We build drives and motors for machine makers, with our own winding, machining and assembly lines and money for tooling. Our customers turn ball screws, index tables and packaging machines. With ordinary steppers they lose steps unnoticed. They need a three-phase closed-loop stepper motor in the 110 mm frame, which reports its position to our existing drive. The drive stays in the cabinet and corrects the error.

The machine offers a flat face with an 85 H7 bore and M8 screws at 45 degrees to the sides, on a 126 or a 132 mm circle. Couplings need a 19 h6 shaft reaching 39 mm from that face, with a 6 x 6 x 30 key and an M5 thread in its end. The drive chops 310 V DC into the phases, up to 4.5 A each, and reads 5 V RS-422 signals. Our power cable is 7.5 mm across with four cores, and our encoder cable is 5.5 mm. The motor works indoors among dust and splashes. No brake is wanted.

| Need | Target or limit |
|---|---|
| Yearly volume | 10,000 |
| Holding torque at 4.5 A | 12 N m |
| Torque at 600 rpm | at least 7 N m |
| Speed in use | 1,500 rpm |
| Full step | 1.2 degrees |
| Position feedback | 1,000 lines, 4,000 counts a turn |
| Load across the shaft, at the middle of its free end | 300 N |
| Load along the shaft | 330 N pulling, 60 N pushing |
| Bearing life under these loads at 1,500 rpm | 20,000 h |
| Length behind the mounting face | at most 180 mm |
| Section, leads excepted | within 110 mm square; on one side up to 75 mm from the axis |
| Mass | at most 8.5 kg |
| Protection, plugs excepted | IP54 |
| Winding to frame | withstands 1,500 V AC for one minute |
| Pull on the power cable | 100 N |

The designer's answer:

**1. What the loads ask**

- A three-phase stepper makes six full steps per rotor tooth pitch, so 360 / (6 x 1.2) gives 50 rotor teeth. At 1,500 rpm the stator's iron sees 50 x 25 = 1,250 Hz, so it must be laminated.
- The bearings' middles lie 13.5 and 123.8 mm behind the mounting face. The 300 N acts 19.5 mm in front of it. The front bearing carries 300 x 143.3 / 110.3 = 390 N and the rear one 90 N.

**2. The stack is the housing**

A tube round the stator would seal well. But the yoke is only 6.5 mm thick at the corner recesses, and a 3 mm wall would take nearly half of it. It would also put a joint in the path of the heat. I make the painted stack itself the outer wall and clamp it between two end bells: 20 + 95 + 20 mm. Its corners are recessed so that M8 heads pass behind the flange.

Four M6 x 120 screws hold it together. To pass 12 N m by friction each needs 12 / (0.055 x 4 x 0.15) = 364 N; a tightened 8.8 M6 gives about 9,000 N. They stand behind poles, where the yoke's flux divides and a hole costs least.

**3. Torque from a 0.12 mm gap**

The rotor is a hybrid: axially magnetised rings between toothed cores. One magnet between two 40 mm cores would be simpler. Its face is 2,520 mm2, against 50 x 1.7 x 40 = 3,400 mm2 of tooth tips on each core. Two magnets with four 20 mm cores have 2,520 against 1,700 mm2, so the teeth get up to twice the flux. I take the two stacks, with a 3 mm aluminium spacer between them.

At 12 N m the pull along the gap is 12,000 / 34.03 = 353 N over 17,100 mm2, or 0.021 N/mm2. That takes a small gap: the bore is honed to 68.3 and the rotor ground to 68.06. I estimate 12.4 N m, still to be tested.

The twelve stator poles carry three and four teeth in turn. Poles 90 degrees apart then stand alike to the rotor teeth, and the four coils of a phase are wound the same way. Each coil has 36 turns of 1.0 mm wire. A phase is 34 m long: 0.0175 x 34 / 0.785 = 0.76 ohm. The copper loss is 3 x 4.5² x 0.76 = 46 W.

**4. Keeping the rotor off the stator**

Each bell centres in the stator's bore by a 68.27 mm spigot. Spigot and bearing seat together can set the rotor off by 0.015 + 0.005 = 0.02 mm, plus the bearing's own clearance. The side load bends the 25 mm shaft by about 0.002 mm between its bearings. That leaves 0.098 mm of the gap for the bearing's clearance, the runout of rotor and spigots and the magnets' pull, which must still be summed.

The shaft is stainless steel 303. A magnetic shaft would short the magnets from core to core. Its bending stress is highest at the front bearing: 300 x 33 / 787 = 13 MPa.

**5. Thrust both ways**

A spring could press the rotor back against a shoulder in the front bell, without a snap ring. But against a 330 N pull it would have to load both bearings with more than that all the time. Instead the front 6204 is locked: its outer ring between a shoulder and a snap ring, its inner ring between a collar and a clip. The rear 6203 slides. A wave washer with a 4.2 mm gap presses it forward with 120 N, and with 100 to 140 N over its range. Even 100 N exceeds the 60 N push, so the shaft doesn't shift.

In the pulling direction the snap ring sees up to 330 + 140 = 470 N. The front bearing's equivalent load is 0.56 x 390 + 1.6 x 470 = 970 N. With a 12.7 kN rating, (12,700 / 970)³ million turns make 24,900 h at 1,500 rpm. An off-centre rotor is also pulled sideways by its magnets. For 20,000 h the equivalent load may reach 1,044 N, which leaves (1,044 - 970) / 0.56 = 130 N for this bearing's share of that pull, still to be measured. With the shaft pointing down, the rotor's weight takes half of that.

An O-ring in the rear seat stops the sliding outer ring from creeping round.

**6. Insulation for a chopped 310 V**

Film liners of 0.2 mm line the slots and stand 2.5 mm out at each end. Moulded nylon insulators carry the end turns, and phenolic wedges shut the slots. Film also separates the windings from the front screw bosses and the rear floor. Earth has its own M4 screw in the rear bell. It reaches the front bell through bare clamped faces and the stack's weld seams.

**7. Feedback inside the length that is left**

A packaged encoder needs its own bearings and a flexible coupling, both within 180 - 135 = 45 mm. A bare 36 mm disc on the shaft needs neither, and ends 27 mm behind the rear bell with its cover. The disc has 0.75 mm to each leg of a forked reader. Two pegs on the reader reach through the board into reamed holes in the bell, so the board's screws only clamp. A line driver on the board, not drawn here, sends the RS-422 signals.

**8. Leads and sealing**

Three power cores are spliced to the winding and the fourth ends in the earth lug. All pass through a window in the rear bell into a nylon hood. A hexagonal crimp ring on the jacket lies in a pocket of the hood and takes pull, push and twist, so the splices carry nothing. The encoder cable leaves through an M12 gland.

A lip seal, gasket, grommet and cover O-ring close the openings. Bells and stack meet metal to metal, to keep length and earth path certain.

**Making it, at 10,000 a year**

- Bells and encoder cover: die-cast A380, with 0.5 mm left on turned faces. Pilot, flange and front bearing seat are cut in one chucking.
- Sheets: 188 for the stator and 160 for the rotor, stamped from 0.5 mm M400-50A. The gap leaves no stock to cut rotor sheets from the stator's slugs, so each has its own strip.
- Two end sheets of 0.8 mm DC01: ground on the welded stack, they bring it to 95 ±0.05 mm.
- Insulators and hood: moulded PA6-GF30 V0.
- Shaft: turned, milled, then ground between centres. Encoder hub: turned 6061-T6.
- Liners, film pieces and gasket: cut on steel-rule dies. Grommet: moulded nitrile.
- Bought: bearings, magnets, rings, seal, screws, key, reader, disc, gland, splices and plugs.

**Assembly and service**

1. Weld, hone and grind the stack. Fit liners and insulators, wind, wedge, splice the cable and varnish.
2. Feed the cable through the rear bell, screw down the earth lug, close the bell and lay in the wave washer.
3. Bond the cores and magnets on the shaft, grind the cores and press on the rear bearing.
4. Lock the front bearing in its bell and press in the rotor, backing the inner ring. Fit the clip.
5. Guide the rotor into the stator, tighten the tie screws and magnetise.
6. Fit seal and key, then disc and board together, then cover and hood. Plugs come last.

The encoder can be changed from behind. The power cable is wired for good.

**Check against the brief**

| Target | Verdict |
|---|---|
| 10,000 a year | not shown; cycle times of winding, honing and grinding have to be worked out |
| 12 N m holding | to be tested; estimate 12.4 |
| 7 N m at 600 rpm | to be tested; estimate about 9 |
| 1,500 rpm | to be tested; under 4 N m is expected there; ask the buyer what is needed |
| 1.2 degree step | met, 300 steps |
| 4,000 counts | met, 1,000 x 4; the RS-422 driver isn't in the model yet and needs its place on the board |
| 300 N across | met, 13 MPa in the shaft; even fivefold at a groove, 65 against 303's fatigue limit of about 240 |
| 330 and 60 N along | met: 470 N / 189 mm2 = 2.5 MPa on the snap ring's groove, A380 yields at about 160; preload 100 N over 60 |
| 20,000 h | to be tested; 24,900 h calculated without the magnets' side pull |
| 180 mm length | met, 162 |
| Section | met, 110 square and 68 over the hood |
| Face and shaft | met: 85 h7 pilot, slots for 126 to 132 mm, 19 h6 shaft to 39 mm, key 6 x 6 x 30, M5 |
| 8.5 kg | met, 7.4: sheets 5.0, all else 2.4 |
| IP54 | to be tested; the bell joints have no gasket, and need a bead of sealant if they leak |
| 1,500 V AC | to be tested |
| 100 N cable pull | to be tested |

I accept that the small gap demands honing and grinding. Two more points stay open. There is no temperature sensor, so the winding's temperature at 4.5 A and 1,500 rpm must be measured before release. And without current only the detent torque holds the shaft. On an upright ball screw the load could then run down onto someone. The motor's manual must therefore demand a spring-applied brake on the screw of every such axis, sized for its load. The buyer has yet to confirm that machine builders will fit it.

design.py (build123d, millimetres) builds the pieces and their assembly, and ends with product, the parts list, where each made piece names the folder of its shop programs. Its other words: bodies: what moves as one, the first standing still; joins: how the copies of a body hold; joints: a tree, each at 0 in the pose drawn; flexible: thin and springy; cables: drawn only; order: each copy with the way it comes from, and how far; show: about six seconds of the product at work; stands: false if it is held, hung or bolted down; mounted: what a wall, door or bench holds; in_place: wound, tied or threaded where it sits; yearly: how many are made in a year; spec: the ratings, loads, sizes and flows of such a product; drives: what moves each axis; tools: tool points with their payload. Part 1 of 2:

FILE: design.py
"""Three-phase closed-loop stepper motor, 110 mm frame, 12 N m, with a 1000-line encoder."""

import math
from functools import cache

from build123d import *


# Pieces are drawn as seen from behind: z runs along the shaft from the flange to the encoder, y points to the hood.

# Frame
FRAME = 110
LOBE = 72  # width of each flat between the corner recesses
LOBE_R, RECESS_R = 4, 7
BELL_L = 20
STACK_L = 95  # ground to +-0.05 over the welded stack
STACK_END = BELL_L + STACK_L

# Mounting face of the 110 frame: an 85 h7 pilot, and slots that take both the NEMA 42 holes and a 132 circle
FLANGE_T, FLANGE_R = 8, 8
PILOT_D, PILOT_H = 84.98, 2
SLOT_W, SLOT_PCD = 9, (126, 132)
POCKET_D = (54.5, 76.5)
LEDGE_D, LEDGE_Z = 68, 1.5
POCKET_END_D, POCKET_Z = (56.5, 62.5), 18  # floor of the pockets
RIBS, RIB_W = 6, 4.2
TIE_PCD, TIE_ANGLE = 110, 30
TIE_D, TIE_L, TIE_HOLE = 6, 120, 6.6  # 15 of thread in the rear bell
TIE_SINK_D, TIE_SINK = 10.5, 10.5

# Die castings
STOCK = 0.5  # left on faces that are turned
DRAFT, CORE_DRAFT = 1.1, 2.2
LEAD_IN = 0.5
ROOM, ROOM_LOBE = 103, 65  # room for the end windings in both bells
TIE_BOSS_D, TIE_BOSS_SHIFT = 11, 0.5  # set outward, to clear the end insulators
FRONT_FLOOR = 4.5
CONE_D = 73.2  # root of the cone that carries the front bearing
SPIGOT_D, SPIGOT_H = 68.27, 2  # centres each bell in the stator's bore
SPIGOT_PAST = 0.5  # it is turned this far past the stack's face
REAR_FRAME, REAR_LOBE = 109, 71
REAR_FLOOR = 17.5
REAR_HUB_Z, REAR_SEAT_Z, REAR_HOLE, REAR_LEAD_IN = 1, 19, 14, 0.8
SEAT_BACK_D, SEAT_BACK_Z = 48, 22  # back of the bearing's seat
CORING_D, CORING_Z = 79, 21.5  # cores out the cover's land from inside
ORING_D, ORING_CORD = 39.5, 1.5  # keeps the rear outer ring from creeping round
ORING_GROOVE_D, ORING_GROOVE_Z = 42.4, (7, 9)
PAD_Y, PAD_W = 53.8, 38  # milled seat of the hood
WINDOW, WINDOW_Z = (16, 10), 12  # the power cable passes it with its crimp ring
EARTH_R, EARTH_ANGLE, EARTH_Z = 54, 330, 13.5
EARTH_TAP, EARTH_DRILL, EARTH_PAD_Z = 5.8, 6.9, 21.8  # blind, under a low pad on the back
HOOD_TAP, HOOD_DRILL = 4, 4.8  # blind
EAR_TAP, EAR_DRILL = 5.3, 6.1  # blind: the cover's screws end 3 short of the winding's room
LAND_Z, POST_Z = 25, 28  # the cover's seat; the top of its register and of the board's posts
REGISTER_D = 71.92

# Stator
SHEET = 0.5
END_SHEET = 0.8  # the two outer sheets as stamped: their stock takes up the +-0.25 of a stack that is built to the nearest sheet
STATOR_SHEETS = round(STACK_L / SHEET) - 2
BORE, AIR_GAP = 68.3, 0.12  # the bore is honed and the rotor ground
POLES, POLE_W = 12, 7
POLE_TEETH = ((3, 7.2), (4, 6.9))  # teeth and their pitch on alternate poles
TOOTH_W, TOOTH_H = 1.7, 1.6
SHOE_X, SLOT_FLOOR, SLOT_R = 37.8, 47.3, 0.6  # back of the pole shoes and floor of the slots, from the axis
SEAM_X, SEAM_R, SEAM_H = -16.5, 0.8, 0.3  # a groove for a weld seam along each flat
# Two radial slots clock each end insulator by its pegs, and leave +-0.6 for their distance; its crowns centre it between the liners
PEG_R, PEG_ANGLE, PEG_SLOT_W, PEG_SLOT_L = 53, 150, 3, 3.5

# Winding: 36 turns of 1.0 wire a pole, 8.6 m; four coils in series give 0.76 ohm a phase
LINER_T, LINER_LIP = 0.2, 6.3  # the lips fold over the finished coils, for 4.4 of creepage from wire to shoe
WEDGE_X, WEDGE_PLAY = 36, 0.05
CUFF = 2.5  # the liners stand out of the stack by the creepage distance
LINER_L = STACK_L + 2 * CUFF
PLATE_T, INSULATOR_D, INSULATOR_WALL = 1.2, 98.5, 1.2
RIM_H, TAB_H = 5, 11
FILM_T, BAND_D, BAND_H, BAND_GAP = 0.25, 95.8, 9, 1  # lines the front bell between the end turns and the screws' bosses
BARRIER_D = (72, 96)  # lines the rear bell's floor
WIRE, WIRE_PITCH, LAYERS, LANES = 1, 1.06, 5, 8
ENAMEL = 0.015  # film on the wire as it is bought
COIL_X = SHOE_X + LINER_T + WIRE_PITCH / 2
COIL_Y = POLE_W / 2 + LINER_T + WIRE_PITCH / 2
LEAD_H, LEAD_BEND, TAIL_L = 13.3, 2, 8.5  # a coil's two ends are laid over as tails, this far behind the stack
TAIL_ANGLES = (248, 108)  # of its start and its finish, from the pole's middle line
SPLICE_D, SPLICE_L, SPLICE_SKIRT, SPLICE_PITCH = 4.6, 10, 1.5, 1.1

# Rotor: two stacks, each a magnet between two cores
ROTOR_D, ROTOR_TEETH, ROTOR_TOOTH_H = BORE - 2 * AIR_GAP, 50, 2
ROTOR_ROOT_W = 2.3  # the teeth widen toward their roots, which carry the most flux
CORE_L, CORE_BORE, CORE_Z = 20, 25, 23
CORE_SHEETS = round(CORE_L / SHEET)
CORE_HOLES, CORE_HOLE_D, CORE_HOLE_PCD = 6, 8, 40
TONGUE_W, TONGUE_H = 4, 1.8
MAGNET_D, MAGNET_BORE, MAGNET_T = 62, 25.2, 3
CORE_PITCH = CORE_L + MAGNET_T

# Bearings and seal: bore, outside, width, outside of the inner ring
FRONT_BEARING, FRONT_BEARING_Z = (20, 47, 14, 28.6), 6.5  # 6204, which locates the rotor both ways
REAR_BEARING, REAR_BEARING_Z = (17, 40, 12, 24.4), 117.8  # 6203
SEAT_PLAY = 0.01  # H6 seats, in which the outer rings slide
RING_T, GROOVE_D, GROOVE_W = 1.75, 49.5, 1.85  # DIN 472, 47
COLLAR_Z, SHOULDER_D = FRONT_BEARING_Z + FRONT_BEARING[2], 41  # the shaft's collar and the bell's shoulder behind it
CLIP_T, CLIP_GROOVE_D, CLIP_GROOVE_W = 1.2, 19, 1.3  # DIN 471, 20
SEAL_W = 6
# The wave washer only preloads: 120 N at 38 N/mm and 890 MPa, and 100 to 140 N over +-0.5 of its gap
WAVE_D, WAVE_W, WAVE_T, WAVES, WAVE_TURNS = 35.5, 3.5, 0.45, 4, 3
WAVE_GAP = STACK_END + REAR_SEAT_Z - REAR_BEARING_Z - REAR_BEARING[2]

# Shaft: 19 h6 with a DIN 6885 key
SHAFT_D, SHAFT_OUT, SHOULDER_Z = 18.99, 39, -4.5
KEY_W, KEY_L, KEYWAY_H, KEY_ANGLE = 6, 30, 3.5, 160
END_TAP, END_TAP_L, END_DRILL_L = 5, 12, 15
COLLAR_D, STEP_D, NECK_D, STUB_D = 27, 21.2, 12, 7.98
STUB_Z, SHAFT_END, FLAT_Y, FLAT_L = 146.5, 157.5, 3.5, 8
RELIEF_W, RELIEF_H = 1.5, 0.2  # run-out for the wheel at each ground shoulder
KEYWAY_W, KEY_SET = 5.98, 0.5  # P9, and how far the key stands back from the tip

# Encoder
HUB_D, HUB_L, HUB_PILOT, HUB_PILOT_L, HUB_BORE = 18, 10, 12, 2.5, 8
HUB_SCREW_Z, HUB_EDGE, HUB_PILOT_PLAY = 6.5, 0.3, 0.04
DISC_D, DISC_T = 36, 0.2
BOARD_D, BOARD_T, BOARD_EDGE, BOARD_SLOT = 66, 1.6, 8, 15
POST_X = 27
READER_R, READER_PINS_R = 19, 23
# Two pegs of the reader reach through the board into reamed holes of the rear bell, and set it within 0.05 and 0.2 degrees
DOWEL_X, DOWEL_Y, DOWEL_D, DOWEL_PLAY, DOWEL_EDGE = 4.7, -19.5, 2, 0.02, 0.3
DOWEL_SEAT_Z, DOWEL_IN, DOWEL_REAM, DOWEL_DRILL = 25.5, 3, 3.8, (1.8, 4.5)
SOCKET_R, SOCKET_ANGLE = 25, -42
COVER_BORE, COVER_H, COVER_WALL = 72, 22, 2.5
COVER_RIM_D, COVER_RIM_T, EAR_PCD, EAR_D = 84, 3.5, 88, 9
GLAND_X, GLAND_Z, GLAND_PAD, GLAND_SEAT_D, GLAND_ANGLE = 40, 12.5, 20, 17.5, 215
COVER_RING_D, REBATE_D, REBATE_H = 72, 76, 1.2  # the O-ring is squeezed 20% and fills 72% of its rebate

# Hood and cables
HOOD_W, HOOD_TOP, HOOD_H, HOOD_SKIRT, HOOD_L = 35, 21, 13, 2, 19
HOOD_WALL = 1.6
HOOD_SCREW_X, HOOD_SEAT, SCALLOP_D = 13.5, 3.6, 6.2
HOOD_Z = 10  # middle of the hood on the rear bell
CABLE_D, CABLE_H = 7.5, 6.2
GASKET_T, GASKET_GAP, HOOD_FOOT_D = 1.5, 1.2, 5.2  # the hood's two feet stop the squeeze at 20%
NOTCH_W = 9  # in the hood's front wall, open below and filled by the grommet
GROMMET_W, GROMMET_L, GROMMET_SQUEEZE = 12, 2, 0.4
HOOD_RIB, CRIMP_PLAY = 1.2, 0.1
CRIMP_AF, CRIMP_BORE, CRIMP_D, CRIMP_L = 9, 6.5, 10.2, 5  # a hexagonal crimp that bites 0.5 a side into the jacket
SIGNAL_D = 5.5
M3_HOLE = 3.4


def polar(radius, angle):
    return Vector(radius, 0).rotate(Axis.Z, angle)


def tan(angle):
    return math.tan(math.radians(angle))


TIES = [polar(TIE_PCD / 2, TIE_ANGLE + 90 * k) for k in range(4)]
EARS = [polar(EAR_PCD / 2, 90 * k) for k in range(4)]
PEGS = [polar(PEG_R, PEG_ANGLE + 180 * k) for k in range(2)]
POSTS = [Vector(side * POST_X, 0) for side in (-1, 1)]
DOWELS = [Vector(side * DOWEL_X, DOWEL_Y) for side in (-1, 1)]
EARTH = polar(EARTH_R, EARTH_ANGLE)
UP = (Align.CENTER, Align.CENTER, Align.MIN)


def level(z):
    return Plane.XY.offset(z)


def disc(d):
    with BuildSketch() as section:
        Circle(d / 2)
    return section.sketch


def lobed(width, lobe, outer_r, inner_r):
    """The body's section: a square with its four corners recessed."""
    with BuildSketch() as section:
        Rectangle(width, lobe)
        Rectangle(lobe, width)
        corners = section.vertices().sort_by_distance((0, 0, 0))
        fillet(corners[:4], inner_r)
        fillet([v for v in section.vertices() if abs(abs(v.X) + abs(v.Y) - (width + lobe) / 2) < 1e-6], outer_r)
    return section.sketch


def sharp(sketch):
    """The corners of a sketch at which two edges meet at an angle."""
    def ways(v):
        return [e.tangent_at(0 if (e @ 0 - Vector(v)).length < 1e-5 else 1) for e in sketch.edges() if e.distance_to(v) < 1e-5]
    return [v for v in sketch.vertices() if Vector.cross(*ways(v)).length > 0.05]


def winding_room():
    """The mouth of a bell, between the bosses of the tie screws."""
    outline = lobed(ROOM, ROOM_LOBE, 2.5, RECESS_R + 3)
    with BuildSketch() as room:
        add(outline)
        with PolarLocations(TIE_PCD / 2 + TIE_BOSS_SHIFT, 4, TIE_ANGLE):
            Circle(TIE_BOSS_D / 2, mode=Mode.SUBTRACT)
        offset(amount=-2, kind=Kind.INTERSECTION)
        offset(amount=2)
    return room.sketch


def half_section(*points, rounded=(), radius=1):
    """A profile of (radius, z) points for a revolve about z; the corners listed in rounded get a radius."""
    with BuildSketch() as profile:
        with BuildLine():
            Polyline(*points, close=True)
        make_face()
        if rounded:
            fillet([v for v in profile.vertices() if any(math.dist((v.X, v.Y), points[k]) < 1e-6 for k in rounded)], radius)
    return Plane.XZ * profile.sketch


def drilled(d, depth, angle=140):
    """A blind hole along +z, with the drill's point."""
    return half_section((0, 0), (d / 2, 0), (d / 2, depth), (0, depth + d / 2 / tan(angle / 2)))


def tapped(d, pitch, length, depth):
    """A blind hole along +z, drilled a pitch under d and then tapped, or reamed, for its length."""
    core = (d - pitch) / 2
    with BuildPart() as hole:
        revolve(half_section((0, 0), (d / 2, 0), (d / 2, length), (core, length), (core, depth), (0, depth + core / tan(70))), Axis.Z)
    return hole.part


def at_z(edges, z):
    return [e for e in edges if abs(e.bounding_box().min.Z - z) < 1e-4 and abs(e.bounding_box().max.Z - z) < 1e-4]


def tapered(sketch, start, end, angle=CORE_DRAFT, tip_r=0):
    """A sketch drawn out from z = start to z = end, narrowing by the draft; tip_r rounds the far edge."""
    with BuildPart() as prism:
        extrude(Pos(Z=start) * sketch, abs(end - start), dir=(0, 0, end - start))
        sides = [f for f in prism.faces() if abs(f.normal_at().Z) < 1e-6]
        draft(sides, Plane((0, 0, start), z_dir=(0, 0, end - start)), angle)
        if tip_r:
            fillet(at_z(prism.edges(), end), tip_r)
    return prism.part


def pin(centre, d, start, end, angle=CORE_DRAFT):
    """A round boss or core pin that is d across at z = start, and narrows toward z = end."""
    return Solid.make_cone(d / 2, d / 2 - abs(end - start) * tan(angle), abs(end - start),
                           Plane(Vector(centre) + Vector(0, 0, start), z_dir=(0, 0, end - start)))


# End bells


def front_pocket():
    """One of the six stepped pockets in the pilot, between two drafted ribs."""
    inner, outer = (d / 2 for d in POCKET_D)
    top = -PILOT_H - 2 * STOCK
    profile = half_section((inner, top), (outer, top), (outer - 0.25, LEDGE_Z), (LEDGE_D / 2, LEDGE_Z),
                           (POCKET_END_D[1] / 2, POCKET_Z), (POCKET_END_D[0] / 2, POCKET_Z), rounded=(2, 3, 4, 5))
    with BuildPart() as pocket:
        revolve(Rot(Z=-45) * profile, Axis.Z, 90)
        for side in (-1, 1):
            across = polar(1, side * (180 / RIBS - 90))
            flank = Plane(across * RIB_W / 2 - Vector(0, 0, PILOT_H), z_dir=across - Vector(0, 0, tan(CORE_DRAFT)))
            split(bisect_by=flank)
            face = next(f for f in pocket.faces().filter_by(GeomType.PLANE) if abs(f.normal_at().dot(flank.z_dir)) > 0.999)
            fillet(face.edges().sort_by(Axis.Z)[1:], 0.8)
    return pocket.part


@cache
def front_bell_casting():
    face, back, end = -STOCK, BELL_L + STOCK, BELL_L + SPIGOT_H + STOCK
    top, seat = -PILOT_H - STOCK, FRONT_BEARING[1] / 2
    with BuildSketch() as slots:
        with PolarLocations(sum(SLOT_PCD) / 4, 4, 45):
            SlotCenterToCenter((SLOT_PCD[1] - SLOT_PCD[0]) / 2, SLOT_W + 2 * FLANGE_T * tan(CORE_DRAFT))
    with BuildPart() as room:  # for the end windings
        add(tapered(winding_room(), back, FRONT_FLOOR, tip_r=1.2))
        revolve(half_section((0, FRONT_FLOOR - 1), (CONE_D / 2 + 2, FRONT_FLOOR - 1), (CONE_D / 2 + 2, FRONT_FLOOR), (CONE_D / 2, FRONT_FLOOR),
                             (SPIGOT_D / 2 + STOCK, end), (0, end), rounded=(3,), radius=1.2), Axis.Z, mode=Mode.SUBTRACT)
        add([pin(tie, TIE_SINK_D + 3.6, FRONT_FLOOR - 1, TIE_SINK + 1.5) for tie in TIES], mode=Mode.SUBTRACT)
    with BuildPart() as bell:
        with BuildSketch(level(face)):
            RectangleRounded(FRAME, FRAME, FLANGE_R)
        extrude(amount=FLANGE_T - face)
        extrude(Pos(Z=face) * lobed(FRAME, LOBE, LOBE_R, RECESS_R), back - face)
        draft([f for f in bell.faces() if abs(f.normal_at().Z) < 1e-6], level(face), DRAFT)
        add(pin((0, 0), PILOT_D + 2 * STOCK + 0.2, face, top))
        add(room.part, mode=Mode.SUBTRACT)
        revolve(half_section((0, back), (SPIGOT_D / 2 + STOCK + 0.1, back), (SPIGOT_D / 2 + STOCK, end), (0, end)), Axis.Z)
        with PolarLocations(0, RIBS):
            add(front_pocket(), mode=Mode.SUBTRACT)
        add([tapered(slot, FLANGE_T, face) for slot in slots.faces()], mode=Mode.SUBTRACT)
        # Cored leads for the bore and the tie screws
        add([pin((0, 0), 2 * seat - 0.5, top, COLLAR_Z - STOCK), pin((0, 0), SHOULDER_D - 2 * STOCK, COLLAR_Z - STOCK, end)], mode=Mode.SUBTRACT)
        for tie in TIES:
            add([pin(tie, TIE_SINK_D - 0.6, face, TIE_SINK - STOCK), pin(tie, TIE_HOLE - 0.6, back, TIE_SINK - STOCK)], mode=Mode.SUBTRACT)
    return bell.part


FRONT_FACE = [(FRAME, 0), (PILOT_D / 2, 0), (PILOT_D / 2, LEAD_IN - PILOT_H), (PILOT_D / 2 - LEAD_IN, -PILOT_H)]
GROOVE_Z = (FRONT_BEARING_Z - GROOVE_W, FRONT_BEARING_Z)


def make_front_bell():
    seat, spigot, end = (FRONT_BEARING[1] + SEAT_PLAY) / 2, SPIGOT_D / 2, BELL_L + SPIGOT_H
    with BuildPart() as bell:
        add(front_bell_casting())
        # Turned: flange, pilot, bore for seal and bearing with the snap ring's groove and the shoulder, spigot and the stack's seat
        revolve(half_section(*FRONT_FACE, (seat + LEAD_IN, -PILOT_H), (seat, LEAD_IN - PILOT_H), (seat, GROOVE_Z[0]), (GROOVE_D / 2, GROOVE_Z[0]),
                             (GROOVE_D / 2, GROOVE_Z[1]), (seat, GROOVE_Z[1]), (seat, COLLAR_Z), (SHOULDER_D / 2, COLLAR_Z), (SHOULDER_D / 2, end),
                             (spigot - LEAD_IN, end), (spigot, end - LEAD_IN), (spigot, BELL_L - SPIGOT_PAST), (spigot + 5, BELL_L - SPIGOT_PAST),
                             (spigot + 5, BELL_L), (FRAME, BELL_L), (FRAME, end + 5), (0, end + 5), (0, -10), (FRAME, -10)),
                Axis.Z, mode=Mode.SUBTRACT)
        with Locations(TIES):
            Cylinder(TIE_SINK_D / 2, TIE_SINK, align=UP, mode=Mode.SUBTRACT)
            Cylinder(TIE_HOLE / 2, BELL_L, align=UP, mode=Mode.SUBTRACT)
    return bell.part


def cover_outline(start=0):
    """The encoder cover's rim with its four ears."""
    with BuildSketch() as rim:
        Circle(COVER_RIM_D / 2)
        with PolarLocations(EAR_PCD / 2 - 4, 4, start):
            SlotCenterToCenter(8, EAR_D)
        fillet(sharp(rim), 2)
    return rim.sketch


@cache
def rear_bell_casting():
    face, end, seat = -STOCK, -SPIGOT_H - STOCK, REAR_BEARING[1] / 2
    spigot, hub_end = SPIGOT_D / 2 + STOCK, REAR_HUB_Z
    with BuildSketch() as web:
        Circle(spigot - 3.4)
        Circle(seat + 3.5, mode=Mode.SUBTRACT)
        with PolarLocations(seat, RIBS, 30):
            Rectangle(2 * seat, 2, mode=Mode.SUBTRACT)
        fillet(sharp(web), 2)
    with BuildPart() as room:  # for the end windings and their joints
        add(tapered(winding_room(), face, REAR_FLOOR, tip_r=1.2))
        add(pin(polar(EARTH_R + 1.2, EARTH_ANGLE), 11, REAR_FLOOR + 1, EARTH_Z), mode=Mode.SUBTRACT)
        add([pin((side * HOOD_SCREW_X, ROOM / 2), 8.4, REAR_FLOOR + 1, RIM_H + 1) for side in (-1, 1)], mode=Mode.SUBTRACT)
    with BuildPart() as bell:
        add(tapered(lobed(REAR_FRAME, REAR_LOBE, LOBE_R, RECESS_R), face, BELL_L, DRAFT, tip_r=1))
        add(room.part, mode=Mode.SUBTRACT)
        # Land for the encoder's cover, cored out from inside
        add(tapered(cover_outline(), BELL_L, LAND_Z + STOCK))
        fillet(bell.faces().filter_by(Plane.XY).filter_by_position(Axis.Z, BELL_L, BELL_L)[0].inner_wires()[0].edges(), 0.8)
        add(tapered(disc(CORING_D), REAR_FLOOR, CORING_Z, 4, tip_r=1.2), mode=Mode.SUBTRACT)
        # Spigot ring and bearing hub, tied by six ribs
        revolve(half_section((0, CORING_Z + 1), (spigot + 2.5, CORING_Z + 1), (spigot + 2.5, CORING_Z), (spigot + 0.9, CORING_Z), (spigot, end),
                             (spigot - 3.1, end), (spigot - 3.25, hub_end), (0, hub_end), rounded=(3,), radius=1.2), Axis.Z)
        add([tapered(pocket, hub_end, REAR_FLOOR, tip_r=1) for pocket in web.faces()], mode=Mode.SUBTRACT)
        # Register, posts for the board and seats for the reader's pegs
        add(pin((0, 0), REGISTER_D + 2 * STOCK + 0.2, LAND_Z + STOCK, POST_Z + STOCK))
        add(tapered(disc(REGISTER_D - 4.5), POST_Z + STOCK, BELL_L, 4, tip_r=1), mode=Mode.SUBTRACT)
        add(tapered(disc(SEAT_BACK_D), BELL_L, SEAT_BACK_Z, 20, tip_r=1))
        add([pin(post, 7.5, BELL_L, POST_Z + STOCK) for post in POSTS])
        add([pin(dowel, 5.5, BELL_L, DOWEL_SEAT_Z) for dowel in DOWELS])
        add(pin(EARTH, 6.5, BELL_L, EARTH_PAD_Z, 20))
        # Cored leads for the bore, the earth screw and the tie screws
        add(pin(EARTH, 3, EARTH_Z, EARTH_Z + 5.5), mode=Mode.SUBTRACT)
        add(pin((0, 0), 2 * seat - 0.5, hub_end, REAR_SEAT_Z - STOCK), mode=Mode.SUBTRACT)
        add(pin((0, 0), REAR_HOLE - 0.8, REAR_SEAT_Z - STOCK, SEAT_BACK_Z), mode=Mode.SUBTRACT)
        for tie in TIES:
            add([pin(tie, 4.6, face, BELL_L / 2), pin(tie, 4.6, BELL_L, BELL_L / 2)], mode=Mode.SUBTRACT)
    return bell.part


def make_rear_bell():
    seat, spigot, register = (REAR_BEARING[1] + SEAT_PLAY) / 2, SPIGOT_D / 2, REGISTER_D / 2
    with BuildPart() as bell:
        add(rear_bell_casting())
        # Turned from the open side: the stack's seat, spigot and bearing seat
        revolve(half_section((FRAME, 0), (spigot + 5, 0), (spigot + 5, SPIGOT_PAST), (spigot, SPIGOT_PAST), (spigot, LEAD_IN - SPIGOT_H),
                             (spigot - LEAD_IN, -SPIGOT_H), (spigot - 5, -SPIGOT_H), (0, -SPIGOT_H), (0, -10), (FRAME, -10)), Axis.Z, mode=Mode.SUBTRACT)
        revolve(half_section((0, 0), (seat + REAR_HUB_Z + REAR_LEAD_IN, 0), (seat, REAR_HUB_Z + REAR_LEAD_IN),
                             (seat, ORING_GROOVE_Z[0]), (ORING_GROOVE_D / 2, ORING_GROOVE_Z[0]),
                             (ORING_GROOVE_D / 2, ORING_GROOVE_Z[1]), (seat, ORING_GROOVE_Z[1]),
                             (seat, REAR_SEAT_Z), (REAR_HOLE / 2, REAR_SEAT_Z), (REAR_HOLE / 2, SEAT_BACK_Z), (0, SEAT_BACK_Z)), Axis.Z, mode=Mode.SUBTRACT)
        # Turned from behind: land, register and posts
        revolve(half_section((FRAME, LAND_Z), (register, LAND_Z), (register, POST_Z - LEAD_IN), (register - LEAD_IN, POST_Z),
                             (0, POST_Z), (0, POST_Z + 5), (FRAME, POST_Z + 5)), Axis.Z, mode=Mode.SUBTRACT)
        # Seat of the hood, with its window and screw holes
        with Locations((0, PAD_Y, HOOD_Z)):
            Box(PAD_W, 2, 2 * BELL_L, align=(Align.CENTER, Align.MIN, Align.CENTER), mode=Mode.SUBTRACT)
        with BuildSketch(Plane.XZ.offset(-PAD_Y)):
            with Locations((0, WINDOW_Z)):
                SlotOverall(*WINDOW)
        extrude(amount=8, mode=Mode.SUBTRACT)
        with Locations([Location((side * HOOD_SCREW_X, PAD_Y, HOOD_Z), (90, 0, 0)) for side in (-1, 1)]):
            add(tapped(3, 0.5, HOOD_TAP, HOOD_DRILL), mode=Mode.SUBTRACT)
        # Tapped holes
        with Locations(TIES):
            Cylinder(TIE_D / 2, BELL_L, align=UP, mode=Mode.SUBTRACT)
        with Locations([Location(ear + Vector(0, 0, LAND_Z), (180, 0, 0)) for ear in EARS]):
            add(tapped(3, 0.5, EAR_TAP, EAR_DRILL), mode=Mode.SUBTRACT)
        with Locations([Location(post + Vector(0, 0, POST_Z), (180, 0, 0)) for post in POSTS]):
            Cylinder(1.5, POST_Z - REAR_FLOOR + 1, align=UP, mode=Mode.SUBTRACT)
        with Locations(EARTH + Vector(0, 0, EARTH_Z)):
            add(tapped(4, 0.7, EARTH_TAP, EARTH_DRILL), mode=Mode.SUBTRACT)
        # Reamed H7 for the reader's pegs
        with Locations([Location(dowel + Vector(0, 0, DOWEL_SEAT_Z), (180, 0, 0)) for dowel in DOWELS]):
            add(tapped(DOWEL_D, DOWEL_D - DOWEL_DRILL[0], DOWEL_REAM, DOWEL_DRILL[1]), mode=Mode.SUBTRACT)
            Cone(DOWEL_D / 2 + DOWEL_EDGE, DOWEL_D / 2, DOWEL_EDGE, align=UP, mode=Mode.SUBTRACT)
    return bell.part


# Stator


def tooth_flank(radius, angle, side, width=TOOTH_W):
    """The point at that radius on one flank of the tooth that stands at that angle."""
    return polar(radius, angle + side * math.degrees(math.asin(width / 2 / radius)))


def slot_corner(pole, x, side):
    return Vector(x, side * POLE_W / 2).rotate(Axis.Z, pole * 360 / POLES)


HALF_SLOT = 180 / POLES
POLE_ROOT = (SLOT_FLOOR - POLE_W / 2 * math.sin(math.radians(HALF_SLOT))) / math.cos(math.radians(HALF_SLOT))


def pole_teeth(pole):
    count, pitch = POLE_TEETH[pole % 2]
    return [pole * 360 / POLES + (k - (count - 1) / 2) * pitch for k in range(count)]


def shoe_edge(pole):
    """Half the width of that pole's shoe."""
    return tooth_flank(BORE / 2, pole_teeth(pole)[-1], 1).rotate(Axis.Z, -pole * 360 / POLES).Y


def stator_window():
    """The bore with the pole teeth and the twelve slots."""
    tip, root = BORE / 2, BORE / 2 + TOOTH_H
    with BuildLine() as pair:
        for pole in range(2):
            at, teeth = pole * 360 / POLES, pole_teeth(pole)
            for tooth in teeth:
                RadiusArc(tooth_flank(tip, tooth, -1), tooth_flank(tip, tooth, 1), -tip)
            for a, b in zip(teeth, teeth[1:]):
                Polyline(tooth_flank(tip, a, 1), tooth_flank(root, a, 1), tooth_flank(root, b, -1), tooth_flank(tip, b, -1))
            for side, tooth in ((-1, teeth[0]), (1, teeth[-1])):
                edge = tooth_flank(tip, tooth, side)
                shoe = Vector(SHOE_X, edge.rotate(Axis.Z, -at).Y).rotate(Axis.Z, at)
                FilletPolyline(edge, shoe, slot_corner(pole, SHOE_X, side), slot_corner(pole, POLE_ROOT, side),
                               polar(SLOT_FLOOR, at + side * HALF_SLOT), radius=SLOT_R)
    with BuildSketch() as window:
        make_face([place * edge for place in PolarLocations(0, POLES // 2) for edge in pair.edges()])
    return window.sketch


def stator_outline():
    with BuildSketch() as outline:
        add(lobed(FRAME, LOBE, LOBE_R, RECESS_R))
        with PolarLocations(0, 4), Locations((SEAM_X, FRAME / 2 - SEAM_H + SEAM_R)):
            Circle(SEAM_R, mode=Mode.SUBTRACT)
    return outline.sketch


def make_stator_lamination():
    with BuildPart() as sheet:
        with BuildSketch():
            add(stator_outline())
            add(stator_window(), mode=Mode.SUBTRACT)
            with Locations(TIES):
                Circle(TIE_HOLE / 2, mode=Mode.SUBTRACT)
            with PolarLocations(PEG_R, 2, PEG_ANGLE):
                SlotOverall(PEG_SLOT_L, PEG_SLOT_W, mode=Mode.SUBTRACT)
        extrude(amount=SHEET)
    return sheet.part


def make_end_lamination():
    """Ground to the thickness of the others. Its bare face is clamped on the bell's turned seat, and carries the earth."""
    return make_stator_lamination()


def liner_corners():
    """Corners of the liner's outer face, in a slot that lies on +x."""
    one = [Vector(x, y).rotate(Axis.Z, -HALF_SLOT) for x, y in ((SHOE_X, POLE_W / 2 + LINER_LIP), (SHOE_X, POLE_W / 2), (POLE_ROOT, POLE_W / 2))]
    return [Vector(p.X - SLOT_FLOOR, p.Y) for p in one] + [Vector(p.X - SLOT_FLOOR, -p.Y) for p in reversed(one)]


def make_slot_liner():
    with BuildPart() as liner:
        with BuildSketch():
            with BuildLine() as outer:
                FilletPolyline(liner_corners(), radius=SLOT_R)
                offset(amount=LINER_T, side=Side.LEFT)
            make_face()
        extrude(amount=LINER_L, dir=(0, 0, 1))
    return liner.part


def wedge_corners():
    """The mouth of the slot that lies on +x, between a narrow and a wide shoe and under the liner's lips."""
    narrow, wide = ([Vector(x, -side * (shoe_edge(pole) + WEDGE_PLAY)).rotate(Axis.Z, side * HALF_SLOT) for x in (WEDGE_X, SHOE_X)]
                    for pole, side in ((0, -1), (1, 1)))
    ridge = Vector(SHOE_X / math.cos(math.radians(HALF_SLOT)), 0)
    return [p - Vector(WEDGE_X, 0) for p in (*narrow, ridge, *reversed(wide))]


def make_slot_wedge():
    """The mouth narrows toward the bore, and holds it like a dovetail."""
    with BuildPart() as wedge:
        with BuildSketch():
            Polygon(*wedge_corners(), align=None)
        extrude(amount=LINER_L / 2, both=True)
    return wedge.part


def make_winding_band():
    """A strip of film, curled into a ring."""
    with BuildPart() as band:
        with BuildSketch():
            Circle(BAND_D / 2)
            Circle(BAND_D / 2 - FILM_T, mode=Mode.SUBTRACT)
            with Locations((0, BAND_D / 2)):
                Rectangle(BAND_GAP, 2, mode=Mode.SUBTRACT)
        extrude(amount=BAND_H)
    return band.part


def make_winding_barrier():
    return ring(BARRIER_D[1], BARRIER_D[0], FILM_T)


TAB_X = SHOE_X - INSULATOR_WALL


def crown(inset, start, end):
    """A round-topped bar between the liners' cuffs, on the end of the pole that lies on +x; with an inset, the hollow in it."""
    radius, foot = POLE_W / 2 + LINER_T - inset, POLE_W / 2 - 0.05 - inset
    knee = Vector(foot - 0.1, CUFF + math.sqrt(radius ** 2 - (foot - 0.1) ** 2))
    with BuildPart() as bar:
        with BuildSketch(Plane.YZ.offset(start)):
            with BuildLine():
                Polyline((-knee.X, knee.Y), (-foot, 0), (foot, 0), knee)
                ThreePointArc(knee, (0, CUFF + radius), (-knee.X, knee.Y))
            make_face()
        extrude(amount=end - start, dir=(1, 0, 0))
    return bar.part


def wire_guard(pole):
    """A tab as wide as that pole's shoe, so that the wedges pass it."""
    with BuildPart() as tab:
        with BuildSketch(Plane.YZ.offset(TAB_X)):
            Trapezoid(2 * shoe_edge(pole), TAB_H, 87, align=(Align.CENTER, Align.MIN))
            fillet(vertices().group_by(Axis.Y)[-1], 3)
        extrude(amount=INSULATOR_WALL)
        draft(tab.faces().filter_by(Plane.YZ), Plane.XY, 0.8)
    return tab.part


def make_end_insulator():
    """A rim with twelve crowns, which carry the coils' ends, and twelve tabs, which keep the wire out of the bore."""
    rim, lean = INSULATOR_D / 2, tan(1)
    tabs = [Rot(Z=pole * 360 / POLES) * wire_guard(pole) for pole in range(2)]
    with BuildPart() as hollow:
        add(crown(INSULATOR_WALL, SHOE_X, rim - INSULATOR_WALL - 0.2))
        draft(hollow.faces().filter_by(Plane.YZ), Plane.XY, 1)
    with BuildPart() as insulator:
        revolve(half_section((rim - INSULATOR_WALL, 0), (rim, 0), (rim - RIM_H * lean, RIM_H), (rim - INSULATOR_WALL + RIM_H * lean, RIM_H)), Axis.Z)
        with PolarLocations(0, POLES // 2):
            add(tabs)
        with PolarLocations(0, POLES):
            add(crown(0, TAB_X + INSULATOR_WALL / 2, rim - INSULATOR_WALL / 2))
            add(hollow.part, mode=Mode.SUBTRACT)
        with BuildSketch():
            with PolarLocations(PEG_R - 3, 2, PEG_ANGLE):
                SlotCenterToCenter(6, 5.5)
            Circle(rim - INSULATOR_WALL / 2, mode=Mode.SUBTRACT)
        extrude(amount=PLATE_T)
        add([pin(peg, PEG_SLOT_W - 0.1, 0, -2.5, 2) for peg in PEGS])
    return insulator.part


def winding():
    """Where each straight run of the wire lies, as (x, y), in the order of winding. The first comes from the start lead in a lane of its own;
    then each layer runs across all lanes, and climbs to the next behind the stack."""
    runs = [(LANES, -1, 0)]
    for layer in range(LAYERS):
        lanes = list(range(LANES))[::1 if layer % 2 else -1]
        if layer:
            runs[-1] = (lanes[0], -1, layer)
        runs += [(lane, side, layer) for lane in lanes[bool(layer):] for side in (1, -1)]
    return [Vector(lane * WIRE_PITCH, side * (COIL_Y + layer * WIRE_PITCH)) for lane, side, layer in runs[:-1]]


def tail(which):
    """Where the tail of a coil's start (0) or finish (-1) leaves its bend: z runs along it, and x away from the stack."""
    way = polar(1, TAIL_ANGLES[which])
    return Plane(winding()[which] + way * LEAD_BEND + Vector(0, 0, LEAD_H), x_dir=(0, 0, 1), z_dir=way)


def make_coil():
    runs, ends = winding(), (-STACK_L - CUFF, CUFF)
    tips = [tail(which).offset(TAIL_L) for which in (0, -1)]
    with BuildPart() as coil:
        with BuildLine() as path:
            z = CUFF
            FilletPolyline(tips[0].origin, runs[0] + Vector(0, 0, LEAD_H), runs[0] + Vector(0, 0, z), radius=LEAD_BEND)
            for k, (run, after) in enumerate(zip(runs, runs[1:])):
                end = Vector(0, 0, ends[k % 2])
                Line(run + Vector(0, 0, z), run + end)
                top = (run + after) / 2 + Vector(0, 0, math.copysign((after - run).length / 2, end.Z))
                ThreePointArc(run + end, top + end, after + end)
                z = end.Z
            FilletPolyline(runs[-1] + Vector(0, 0, z), runs[-1] + Vector(0, 0, LEAD_H), tips[-1].origin, radius=LEAD_BEND)
        with BuildSketch(tips[0]):
            Circle(WIRE / 2 + ENAMEL)
        sweep(path=path.line)
    return coil.part


# Rotor


# The tongue on +y stands a quarter pitch off the teeth, so a core that is turned over is half a pitch further on
ROTOR_TOOTH_ANGLES = [90 + (k + 0.25) * 360 / ROTOR_TEETH for k in range(ROTOR_TEETH)]


def rotor_flank(radius, angle, side):
    """The point at that radius on one flank of a tapered rotor tooth."""
    return tooth_flank(radius, angle, side, TOOTH_W + (ROTOR_ROOT_W - TOOTH_W) * (ROTOR_D / 2 - radius) / ROTOR_TOOTH_H)


def rotor_outline():
    tip, root = ROTOR_D / 2, ROTOR_D / 2 - ROTOR_TOOTH_H
    with BuildLine() as tooth:
        a, b = ROTOR_TOOTH_ANGLES[:2]
        RadiusArc(rotor_flank(tip, a, -1), rotor_flank(tip, a, 1), -tip)
        Polyline(rotor_flank(tip, a, 1), rotor_flank(root, a, 1), rotor_flank(root, b, -1), rotor_flank(tip, b, -1))
    with BuildSketch() as outline:
        make_face([place * edge for place in PolarLocations(0, ROTOR_TEETH) for edge in tooth.edges()])
    return outline.sketch


@cache
def rotor_bore():
    with BuildSketch() as bore:
        Circle(CORE_BORE / 2)
        with Locations((0, CORE_BORE / 2)):
            RectangleRounded(TONGUE_W - 0.05, 2 * TONGUE_H - 0.4, 0.3, mode=Mode.SUBTRACT)
    return bore.sketch


def make_rotor_lamination():
    with BuildPart() as sheet:
        with BuildSketch():
            add(rotor_outline())
            add(rotor_bore(), mode=Mode.SUBTRACT)
            with PolarLocations(CORE_HOLE_PCD / 2, CORE_HOLES):
                Circle(CORE_HOLE_D / 2, mode=Mode.SUBTRACT)
        extrude(amount=SHEET)
    return sheet.part


def ring(outside, bore, height, edge=0):
    with BuildPart() as part:
        with BuildSketch():
            Circle(outside / 2)
            Circle(bore / 2, mode=Mode.SUBTRACT)
        extrude(amount=height)
        if edge:
            chamfer(part.edges().filter_by(GeomType.CIRCLE), edge)
    return part.part


def make_magnet():
    return ring(MAGNET_D, MAGNET_BORE, MAGNET_T, 0.2)


def make_rotor_spacer():
    return ring(MAGNET_D, MAGNET_BORE, MAGNET_T)


CORES_END = CORE_Z + 4 * CORE_PITCH - MAGNET_T
JOURNAL_END = REAR_BEARING_Z + REAR_BEARING[2] + 0.2
# Steps of the shaft from its tip: diameter, and the z at which it ends. The journals are 0.01 over, at the top of k6.
SHAFT_STEPS = [(SHAFT_D, SHOULDER_Z), (FRONT_BEARING[0] + 0.01, COLLAR_Z), (COLLAR_D, CORE_Z), (CORE_BORE - 0.03, CORES_END + 1),
               (STEP_D, REAR_BEARING_Z), (REAR_BEARING[0] + 0.01, JOURNAL_END), (NECK_D, STUB_Z), (STUB_D, SHAFT_END)]
TIP_CHAMFER = 1
# The ground steps, each with the side on which its shoulder lies
GROUND = {0: 1, 1: 1, 3: -1, 5: -1, 7: -1}
RELIEFS = [(SHAFT_STEPS[k][0] - 2 * RELIEF_H, SHAFT_STEPS[k][1] - RELIEF_W if side > 0 else SHAFT_STEPS[k - 1][1]) for k, side in GROUND.items()]


def shaft_profile():
    """(radius, z) along the shaft from its tip, with a lead-in on each step."""
    points = [(SHAFT_D / 2 - TIP_CHAMFER, -SHAFT_OUT), (SHAFT_D / 2, TIP_CHAMFER - SHAFT_OUT)]
    for (d, z), (after, _) in zip(SHAFT_STEPS, SHAFT_STEPS[1:]):
        edge = min(LEAD_IN, abs(after - d) / 4, 0.3 if COLLAR_D in (d, after) else 1)
        if after > d:
            points += [(d / 2, z), (after / 2 - edge, z), (after / 2, z + edge)]
        else:
            points += [(d / 2, z - edge), (d / 2 - edge, z), (after / 2, z)]
    return points + [(STUB_D / 2, SHAFT_END - LEAD_IN), (STUB_D / 2 - LEAD_IN, SHAFT_END)]


def make_shaft():
    with BuildPart() as shaft:
        revolve(half_section((0, -SHAFT_OUT), *shaft_profile(), (0, SHAFT_END)), Axis.Z)
        for d, z, width in (*((d, z, RELIEF_W) for d, z in RELIEFS), (CLIP_GROOVE_D, FRONT_BEARING_Z - CLIP_GROOVE_W, CLIP_GROOVE_W)):
            revolve(half_section((d / 2, z), (COLLAR_D, z), (COLLAR_D, z + width), (d / 2, z + width)), Axis.Z, mode=Mode.SUBTRACT)
        # Keyway, open at the tip
        with BuildSketch(Plane.XZ.offset(KEYWAY_H - SHAFT_D / 2)):
            with Locations((0, KEY_SET - SHAFT_OUT)):
                SlotOverall(2 * KEY_L, KEYWAY_W, rotation=90)
        extrude(amount=-KEY_W, mode=Mode.SUBTRACT)
        # Keyway for the cores' tongues, and the flat for the hub's set screw
        with BuildSketch(Plane.XZ.offset(TONGUE_H - CORE_BORE / 2)):
            with Locations((0, (COLLAR_Z + CORES_END + 1) / 2)):
                SlotCenterToCenter(CORES_END + 1 - COLLAR_Z, TONGUE_W, rotation=90)
        extrude(amount=-KEY_W, mode=Mode.SUBTRACT)
        with Locations((0, FLAT_Y, SHAFT_END)):
            Box(STUB_D, 1, FLAT_L, align=(Align.CENTER, Align.MIN, Align.MAX), mode=Mode.SUBTRACT)
        with Locations((0, 0, -SHAFT_OUT)):
            add(tapped(END_TAP, 0.8, END_TAP_L, END_DRILL_L), mode=Mode.SUBTRACT)
    return shaft.part


def make_key():
    """DIN 6885 A, lying along z on its underside at y = 0."""
    with BuildPart() as key:
        with BuildSketch(Plane.XZ):
            SlotOverall(KEY_L, KEY_W, rotation=90)
        extrude(amount=-KEY_W)
        chamfer(key.edges().filter_by(Plane.XZ), 0.25)
    return key.part


def make_inner_ring(bearing):
    return ring(bearing[3], bearing[0], bearing[2], 0.3)


def make_outer_ring(bearing):
    return ring(bearing[1], bearing[3] + 0.2, bearing[2], 0.3)


def make_snap_ring():
    """DIN 472 for a 47 bore, as it sits in its groove."""
    with BuildPart() as clip:
        with BuildSketch():
            Circle(GROOVE_D / 2)
            with Locations((0, 0.9)):
                Circle(GROOVE_D / 2 - 3.5, mode=Mode.SUBTRACT)
            with PolarLocations(21, 2, 78, 48):
                Circle(2.9)
                Circle(1.25, mode=Mode.SUBTRACT)
            with Locations((0, GROOVE_D / 2)):
                Rectangle(4.4, 16, mode=Mode.SUBTRACT)
        extrude(amount=RING_T)
    return clip.part


def make_shaft_clip():
    """DIN 471 for a 20 shaft, as it sits in its groove."""
    with BuildPart() as clip:
        with BuildSketch():
            with Locations((0, -0.6)):
                Circle(CLIP_GROOVE_D / 2 + 2)
            with PolarLocations(11.4, 2, 77, 52):
                Circle(2.1)
                Circle(1, mode=Mode.SUBTRACT)
            Circle(CLIP_GROOVE_D / 2, mode=Mode.SUBTRACT)
            with Locations((0, CLIP_GROOVE_D / 2)):
                Rectangle(1.6, 10, mode=Mode.SUBTRACT)
        extrude(amount=CLIP_T)
    return clip.part


WAVE_STEP = (WAVE_GAP + 0.1) / WAVE_TURNS


def wave_turn(width):
    rise = (WAVE_STEP + 0.1 - WAVE_T) / 2
    with BuildPart() as turn:
        for half in (0, 180):
            for angle in range(half, half + 181, 9):
                with BuildSketch(Plane.XZ.rotated((0, 0, angle))):
                    with Locations((WAVE_D / 2, rise * math.sin(math.radians(WAVES * angle)))):
                        Rectangle(width, WAVE_T)
            loft()
    return turn.part


def make_wave_washer():
    with BuildPart() as washer:
        for k in range(WAVE_TURNS):
            with Locations(Location((0, 0, (k + 0.5) * WAVE_STEP - 0.05), 180 / WAVES * k)):
                add(wave_turn(WAVE_W - 0.1 * (k % 2)))
    return washer.part


def make_o_ring(bore):
    with BuildPart() as o_ring:
        Torus((bore + ORING_CORD) / 2, ORING_CORD / 2)
    return o_ring.part


def make_lip_seal():
    """Form A of DIN 3760, its closed face outward, with twelve ribs in its recess."""
    bore, outside, recess, floor = FRONT_BEARING[0] / 2, FRONT_BEARING[1] / 2 + 0.1, 1.8, 3.4
    with BuildPart() as seal:
        revolve(half_section((bore + 0.1, 0.8), (bore + 2.2, 0.8), (bore + 3, 0), (bore + 4.6, 0), (bore + 5, recess), (outside - 2.6, recess),
                             (outside - 2.2, 0), (outside - 0.6, 0), (outside, 0.6), (outside, SEAL_W - 1), (outside - 0.6, SEAL_W), (outside - 2, SEAL_W),
                             (outside - 2, floor), (bore + 2.6, floor), (bore + 2.6, SEAL_W - 0.7), (bore + 0.9, SEAL_W - 0.7), (bore - 0.1, SEAL_W - 1.7),
                             (bore + 1.2, 2.4), (bore + 0.1, 1.4)), Axis.Z)
        with BuildSketch(level(recess)):
            with PolarLocations(bore + 8, 12, 15):
                Rectangle(6.8, 1.3)
        extrude(amount=-0.8)
    return seal.part


# Hood: z is its height, y runs along the motor from its front


def hood_body(inset):
    """The hood's outside, or with an inset the room in it."""
    slope = math.atan2(HOOD_H - HOOD_SKIRT, (HOOD_W - HOOD_TOP) / 2)
    shift = inset * math.tan(slope / 2)
    knee = (HOOD_W / 2 - inset, HOOD_SKIRT - inset * math.tan(math.pi / 4 - slope / 2))
    side = [(knee[0] + 0.05, 0), knee, (HOOD_TOP / 2 - shift, HOOD_H - inset)]
    with BuildPart() as body:
        with BuildSketch(Plane.XZ):
            Polygon(*side, *[(-x, z) for x, z in reversed(side)], align=None)
        extrude(amount=HOOD_L / 2 - inset, both=True)
        draft(body.faces().filter_by(Plane.XZ), Plane.XY, 1)
        if not inset:
            fillet([e for e in body.edges() if e.center().Z > 0.1], 0.6)
    return body.part


HOOD_SCREWS = [Vector(side * HOOD_SCREW_X, 0) for side in (-1, 1)]
GROMMET_Y = HOOD_WALL + CABLE_H * tan(1) - GROMMET_SQUEEZE / 2 - HOOD_L / 2
HOOD_RIB_Y = GROMMET_Y + GROMMET_L - GROMMET_SQUEEZE / 2
CRIMP_Y = HOOD_RIB_Y + HOOD_RIB + CRIMP_PLAY


def arch(width):
    """An opening round the cable, with a round top, which widens by its draft to the hood's rim."""
    with BuildSketch() as opening:
        Trapezoid(width + 2 * CABLE_H * tan(1), CABLE_H, 89, align=(Align.CENTER, Align.MIN))
        with Locations((0, CABLE_H)):
            Circle(width / 2)
    return opening.sketch


def hood_notch():
    with BuildPart() as notch:
        extrude(Plane.XZ.offset(HOOD_L / 2) * arch(NOTCH_W), -HOOD_WALL - 1)
    return notch.part


def cable_cradle():
    """A pocket for the crimp ring: its front ribs take the cable's pull and squeeze the grommet, its rear ribs take a push, and its flanks the twist."""
    lean, middle = (HOOD_H - CABLE_H) * tan(1), CRIMP_Y + CRIMP_L / 2
    width, length = CRIMP_AF + 2 * CRIMP_PLAY, CRIMP_L + 2 * CRIMP_PLAY
    with BuildSketch() as walls:
        with Locations((0, middle)):
            Rectangle(width + 2 * (HOOD_RIB + 0.2 + lean), length + 2 * (HOOD_RIB + lean))
        with Locations((0, middle + (length + HOOD_RIB) / 2)):
            Rectangle(2 * HOOD_SCREW_X, HOOD_RIB + 2 * lean)
    with BuildSketch() as pocket:
        with Locations((0, middle)):
            Rectangle(width + 2 * CABLE_H * tan(1), length + 2 * CABLE_H * tan(1))
    with BuildPart() as cradle:
        add(tapered(walls.sketch, HOOD_H, 0, 1))
        add(tapered(pocket.sketch, 0, HOOD_H, 1), mode=Mode.SUBTRACT)
        extrude(Plane.XZ * arch(CABLE_D), HOOD_L, both=True, mode=Mode.SUBTRACT)
    return cradle.part


def make_cable_hood():
    with BuildSketch() as scallops:
        with PolarLocations(HOOD_SCREW_X + 3, 2):
            SlotCenterToCenter(6, SCALLOP_D + 2 * (HOOD_H - HOOD_SEAT) * tan(1))
    with BuildSketch() as bosses:
        with PolarLocations(HOOD_SCREW_X + 3, 2):
            SlotCenterToCenter(6, SCALLOP_D + 2 * HOOD_WALL - 0.6)
    with BuildPart() as room:
        add(hood_body(HOOD_WALL))
        add([tapered(boss, HOOD_H, 0, 1) for boss in bosses.faces()], mode=Mode.SUBTRACT)
        add(cable_cradle(), mode=Mode.SUBTRACT)
    with BuildPart() as hood:
        add(hood_body(0))
        add(room.part, mode=Mode.SUBTRACT)
        add([tapered(scallop, HOOD_H, HOOD_SEAT, 1) for scallop in scallops.faces()], mode=Mode.SUBTRACT)
        with Locations([screw - Vector(0, 0, GASKET_GAP) for screw in HOOD_SCREWS]):
            Cylinder(HOOD_FOOT_D / 2, GASKET_GAP, align=UP)
            Cylinder(M3_HOLE / 2, GASKET_GAP + HOOD_SEAT, align=UP, mode=Mode.SUBTRACT)
        add(hood_notch(), mode=Mode.SUBTRACT)
    return hood.part


def make_hood_gasket():
    with BuildPart() as gasket:
        with BuildSketch() as outline:
            RectangleRounded(HOOD_W + 1.5, HOOD_L + 0.6, 1)
            with Locations((0, WINDOW_Z - HOOD_Z)):
                SlotOverall(WINDOW[0] - 0.6, WINDOW[1] - 0.6, mode=Mode.SUBTRACT)  # overhangs the window's milled edge
            # The screws stand outside the seal
            with PolarLocations(HOOD_SCREW_X + 3, 2):
                SlotCenterToCenter(6, HOOD_FOOT_D + 0.2, mode=Mode.SUBTRACT)
            fillet(sharp(outline), 0.5)
        extrude(amount=GASKET_T)
    return gasket.part

def make_grommet():
    """Its bore is 0.6 under the cable. Its neck fills the hood's notch, and its flange seals on the wall behind, squeezed by 20%."""
    over = GROMMET_SQUEEZE / 2
    with BuildPart() as grommet:
        with BuildSketch():
            with Locations((0, -over)):
                RectangleRounded(GROMMET_W, HOOD_H - HOOD_WALL + 2 * over, 0.5, align=(Align.CENTER, Align.MIN))
        extrude(amount=GROMMET_L)
        with BuildSketch(level(GROMMET_L)):
            with Locations((0, -over)):
                Rectangle(NOTCH_W + 2 * over, CABLE_H + over, align=(Align.CENTER, Align.MIN))
            with Locations((0, CABLE_H)):
                Circle(NOTCH_W / 2 + over)
        extrude(amount=HOOD_WALL + over)
        with Locations((0, CABLE_H)):
            Cylinder(CABLE_D / 2 - 0.3, 2 * HOOD_L, mode=Mode.SUBTRACT)
    return grommet.part


def make_crimp_ring():
    """Closed on the cable's jacket by a hexagonal die."""
    with BuildPart() as crimp:
        with BuildSketch():
            RegularPolygon(CRIMP_AF / 2, 6, major_radius=False, rotation=30)
            Circle(CRIMP_D / 2, mode=Mode.INTERSECT)
            RegularPolygon(CRIMP_BORE / 2, 6, major_radius=False, rotation=30, mode=Mode.SUBTRACT)
        extrude(amount=CRIMP_L)
    return crimp.part


# Encoder


def make_encoder_hub():
    bore, pilot, outside = HUB_BORE / 2, (HUB_PILOT - HUB_PILOT_PLAY) / 2, HUB_D / 2
    with BuildPart() as hub:
        revolve(half_section((bore + HUB_EDGE, 0), (pilot - HUB_EDGE, 0), (pilot, HUB_EDGE), (pilot, HUB_PILOT_L), (outside, HUB_PILOT_L),
                             (outside, HUB_L - LEAD_IN), (outside - LEAD_IN, HUB_L), (bore, HUB_L), (bore, HUB_EDGE)), Axis.Z)
        with Locations(Location((0, 0, HUB_SCREW_Z), (-90, 0, 0))):
            Cylinder(1.5, outside, align=UP, mode=Mode.SUBTRACT)
    return hub.part


def make_code_disc():
    return ring(DISC_D, HUB_PILOT, DISC_T)


READER_PINS = [Vector(k * 2.54, -READER_PINS_R) for k in (-1.5, -0.5, 0.5, 1.5)]
SOCKET_AT = Location(polar(SOCKET_R, SOCKET_ANGLE), SOCKET_ANGLE + 90)
SOCKET_PINS = [(SOCKET_AT * Pos(2 * k - 5, 0)).position for k in range(6)]
READER_HOLE, SOCKET_HOLE, BOARD_HOLE, DOWEL_HOLE = 0.8, 0.75, 3.2, 2.1
FORK_GAP = 1.7
FORK_H = STUB_Z + HUB_PILOT_L - DISC_T / 2 - STACK_END - POST_Z - BOARD_T  # the disc runs in the middle of the gap, 0.75 from each leg


@cache
def board_outline():
    """Open toward the hood, so that the hub passes as its disc is laid in the reader's fork."""
    with BuildSketch() as outline:
        Circle(BOARD_D / 2)
        with Locations((0, BOARD_EDGE)):
            Rectangle(BOARD_D, BOARD_D, align=(Align.CENTER, Align.MIN), mode=Mode.SUBTRACT)
        with Locations((0, BOARD_D / 2)):
            SlotCenterToCenter(BOARD_D, BOARD_SLOT, rotation=90, mode=Mode.SUBTRACT)
        fillet(sharp(outline), 1.5)
    return outline.sketch


def make_encoder_board():
    with BuildPart() as board:
        with BuildSketch():
            add(board_outline())
            for holes, d in ((POSTS, BOARD_HOLE), (DOWELS, DOWEL_HOLE), (READER_PINS, READER_HOLE), (SOCKET_PINS, SOCKET_HOLE)):
                with Locations(holes):
                    Circle(d / 2, mode=Mode.SUBTRACT)
        extrude(amount=BOARD_T)
    return board.part


def make_encoder_reader():
    """A fork with the lamp in one leg and the detector in the other; it stands on z = 0, open toward +y."""
    with BuildPart() as reader:
        Box(12.6, 12, 10, align=UP)
        with Locations((0, -0.5, FORK_H)):
            Box(14, 8, FORK_GAP, align=(Align.CENTER, Align.MIN, Align.CENTER), mode=Mode.SUBTRACT)
        chamfer(reader.edges().filter_by(Axis.X).group_by(Axis.Y)[-1].sort_by(Axis.Z)[1:3], LEAD_IN)
        with BuildSketch():
            with Locations([dowel + Vector(0, READER_R) for dowel in DOWELS]):
                Circle((DOWEL_D - DOWEL_PLAY) / 2)
        extrude(amount=DOWEL_SEAT_Z - DOWEL_IN - POST_Z - BOARD_T)
        chamfer(reader.edges().group_by(Axis.Z)[0], DOWEL_EDGE)
        with Locations([lead + Vector(0, READER_R, -3) for lead in READER_PINS]):
            Box(0.45, 0.3, 3, align=UP)
    return reader.part


def make_encoder_socket():
    with BuildPart() as socket:
        Box(13.9, 4.5, 6, align=UP)
        with Locations((0, 0, 1.5)):
            Box(12.9, 3.5, 5, align=UP, mode=Mode.SUBTRACT)
        with Locations((0, 2, 2.5)):
            Box(9, 1, 5, align=UP, mode=Mode.SUBTRACT)  # key
        with GridLocations(2, 0, 6, 1), Locations((0, 0, -3.4)):
            Box(0.5, 0.5, 3.4, align=UP)
    return socket.part


def make_encoder_plug():
    with BuildPart() as plug:
        Box(12.9, 3.5, 6.5, align=UP)
        with Locations((0, 2, 1)):
            Box(8.8, 0.6, 5.5, align=UP)  # key
        with Locations((0, 0, 5.5)):
            Box(13.9, 4.5, 1, align=UP)
        with GridLocations(2, 0, 6, 1), Locations((0, 0, 4.5)):
            Box(1.4, 1.8, 2, align=UP, mode=Mode.SUBTRACT)
    return plug.part


COVER_EARS = [polar(EAR_PCD / 2, 90 * k - GLAND_ANGLE) for k in range(4)]


@cache
def encoder_cover_casting():
    bore, cup, face = COVER_BORE / 2 - STOCK, COVER_BORE / 2 + COVER_WALL, -STOCK
    with BuildSketch() as pad:
        with Locations((GLAND_X + 2 * STOCK, 0)):
            RectangleRounded(12, GLAND_PAD, 2, align=(Align.MAX, Align.CENTER))
    with BuildPart() as cover:
        add(tapered(cover_outline(-GLAND_ANGLE), face, COVER_RIM_T))
        revolve(half_section((0, 0), (cup + 2, 0), (cup + 2, COVER_RIM_T), (cup, COVER_RIM_T), (cup - 0.6, COVER_H), (0, COVER_H), rounded=(3,)), Axis.Z)
        fillet(at_z(cover.edges(), COVER_H), 3.5)
        add(tapered(pad.sketch, face, COVER_H, DRAFT, tip_r=1))
        add(tapered(disc(2 * bore + 0.4), face, COVER_H - COVER_WALL, tip_r=1.5), mode=Mode.SUBTRACT)
    return cover.part


COVER_REGISTER = POST_Z - LAND_Z + 0.5


def make_encoder_cover():
    bore = COVER_BORE / 2
    with BuildPart() as cover:
        add(encoder_cover_casting())
        # Turned: face, the O-ring's rebate and the register
        revolve(half_section((0, -5), (FRAME, -5), (FRAME, 0), (REBATE_D / 2, 0), (REBATE_D / 2, REBATE_H), (bore + 0.3, REBATE_H),
                             (bore, REBATE_H + 0.3), (bore, COVER_REGISTER), (0, COVER_REGISTER)), Axis.Z, mode=Mode.SUBTRACT)
        with Locations(COVER_EARS):
            Cylinder(M3_HOLE / 2, COVER_RIM_T, align=UP, mode=Mode.SUBTRACT)
        # Spot face and M12 x 1.5 thread for the gland
        with Locations(Location((GLAND_X, 0, GLAND_Z), (0, 90, 0))):
            Cylinder(GLAND_SEAT_D / 2, 2, align=UP, mode=Mode.SUBTRACT)
            Cylinder(6, 9, align=(Align.CENTER, Align.CENTER, Align.MAX), mode=Mode.SUBTRACT)
    return cover.part


# Standard and bought parts


def shank(d, length):
    return [(0, -length), (0.4 * d, -length), (d / 2, 0.1 * d - length), (d / 2, 0)]


def make_tie_screw():
    """ISO 4762."""
    with BuildPart() as screw:
        revolve(half_section(*shank(TIE_D, TIE_L), (5, 0), (5, 5.4), (4.5, 6), (0, 6)), Axis.Z)
        with BuildSketch(level(6)):
            RegularPolygon(2.5, 6, major_radius=False)
        extrude(amount=-3.3, mode=Mode.SUBTRACT)
    return screw.part


def make_pan_screw(d, length):
    """ISO 7045."""
    head, high = {3: (5.6, 2.4), 4: (8, 3.1)}[d]
    with BuildPart() as screw:
        revolve(half_section(*shank(d, length), (head / 2, 0), (head / 2, 0.45 * high), (0.42 * head, 0.78 * high), (0.29 * head, high), (0, high)), Axis.Z)
        with BuildSketch(level(high)):
            Rectangle(head / 2, d / 5)
            Rectangle(d / 5, head / 2)
        extrude(amount=-0.6 * high, mode=Mode.SUBTRACT)
    return screw.part


SET_SCREW_L = 5


def make_set_screw():
    """ISO 4026 M3."""
    with BuildPart() as screw:
        revolve(half_section(*shank(3, SET_SCREW_L), (0, 0)), Axis.Z)
        with BuildSketch():
            RegularPolygon(0.75, 6, major_radius=False)
        extrude(amount=-1.6, mode=Mode.SUBTRACT)
    return screw.part


LUG_T, LUG_L, TOOTHED_T = 0.8, 12, 0.5


def make_earth_lug():
    """DIN 46234 4-1, its barrel toward +x."""
    with BuildPart() as lug:
        with BuildSketch():
            Circle(4)
            Rectangle(LUG_L - 4, 3.2, align=(Align.MIN, Align.CENTER))
            Circle(2.15, mode=Mode.SUBTRACT)
        extrude(amount=LUG_T)
        with BuildSketch(Plane.YZ.offset(LUG_L - 5)):
            with Locations((0, 1.7)):
                Circle(1.7)
                Circle(0.9, mode=Mode.SUBTRACT)
        extrude(amount=5)
    return lug.part


def make_toothed_washer():
    """DIN 6797 A, M4."""
    with BuildPart() as washer:
        with BuildSketch():
            Circle(4)
            with PolarLocations(4, 8):
                Rectangle(1.8, 1.2, mode=Mode.SUBTRACT)
            Circle(2.15, mode=Mode.SUBTRACT)
        extrude(amount=TOOTHED_T)
    return washer.part


def splice_bores(wires):
    """Where that many wires lie in a splice; the first is the coil's tail."""
    return [polar(SPLICE_PITCH / 2 / math.sin(math.pi / wires), 180 + 360 / wires * k) for k in range(wires)]
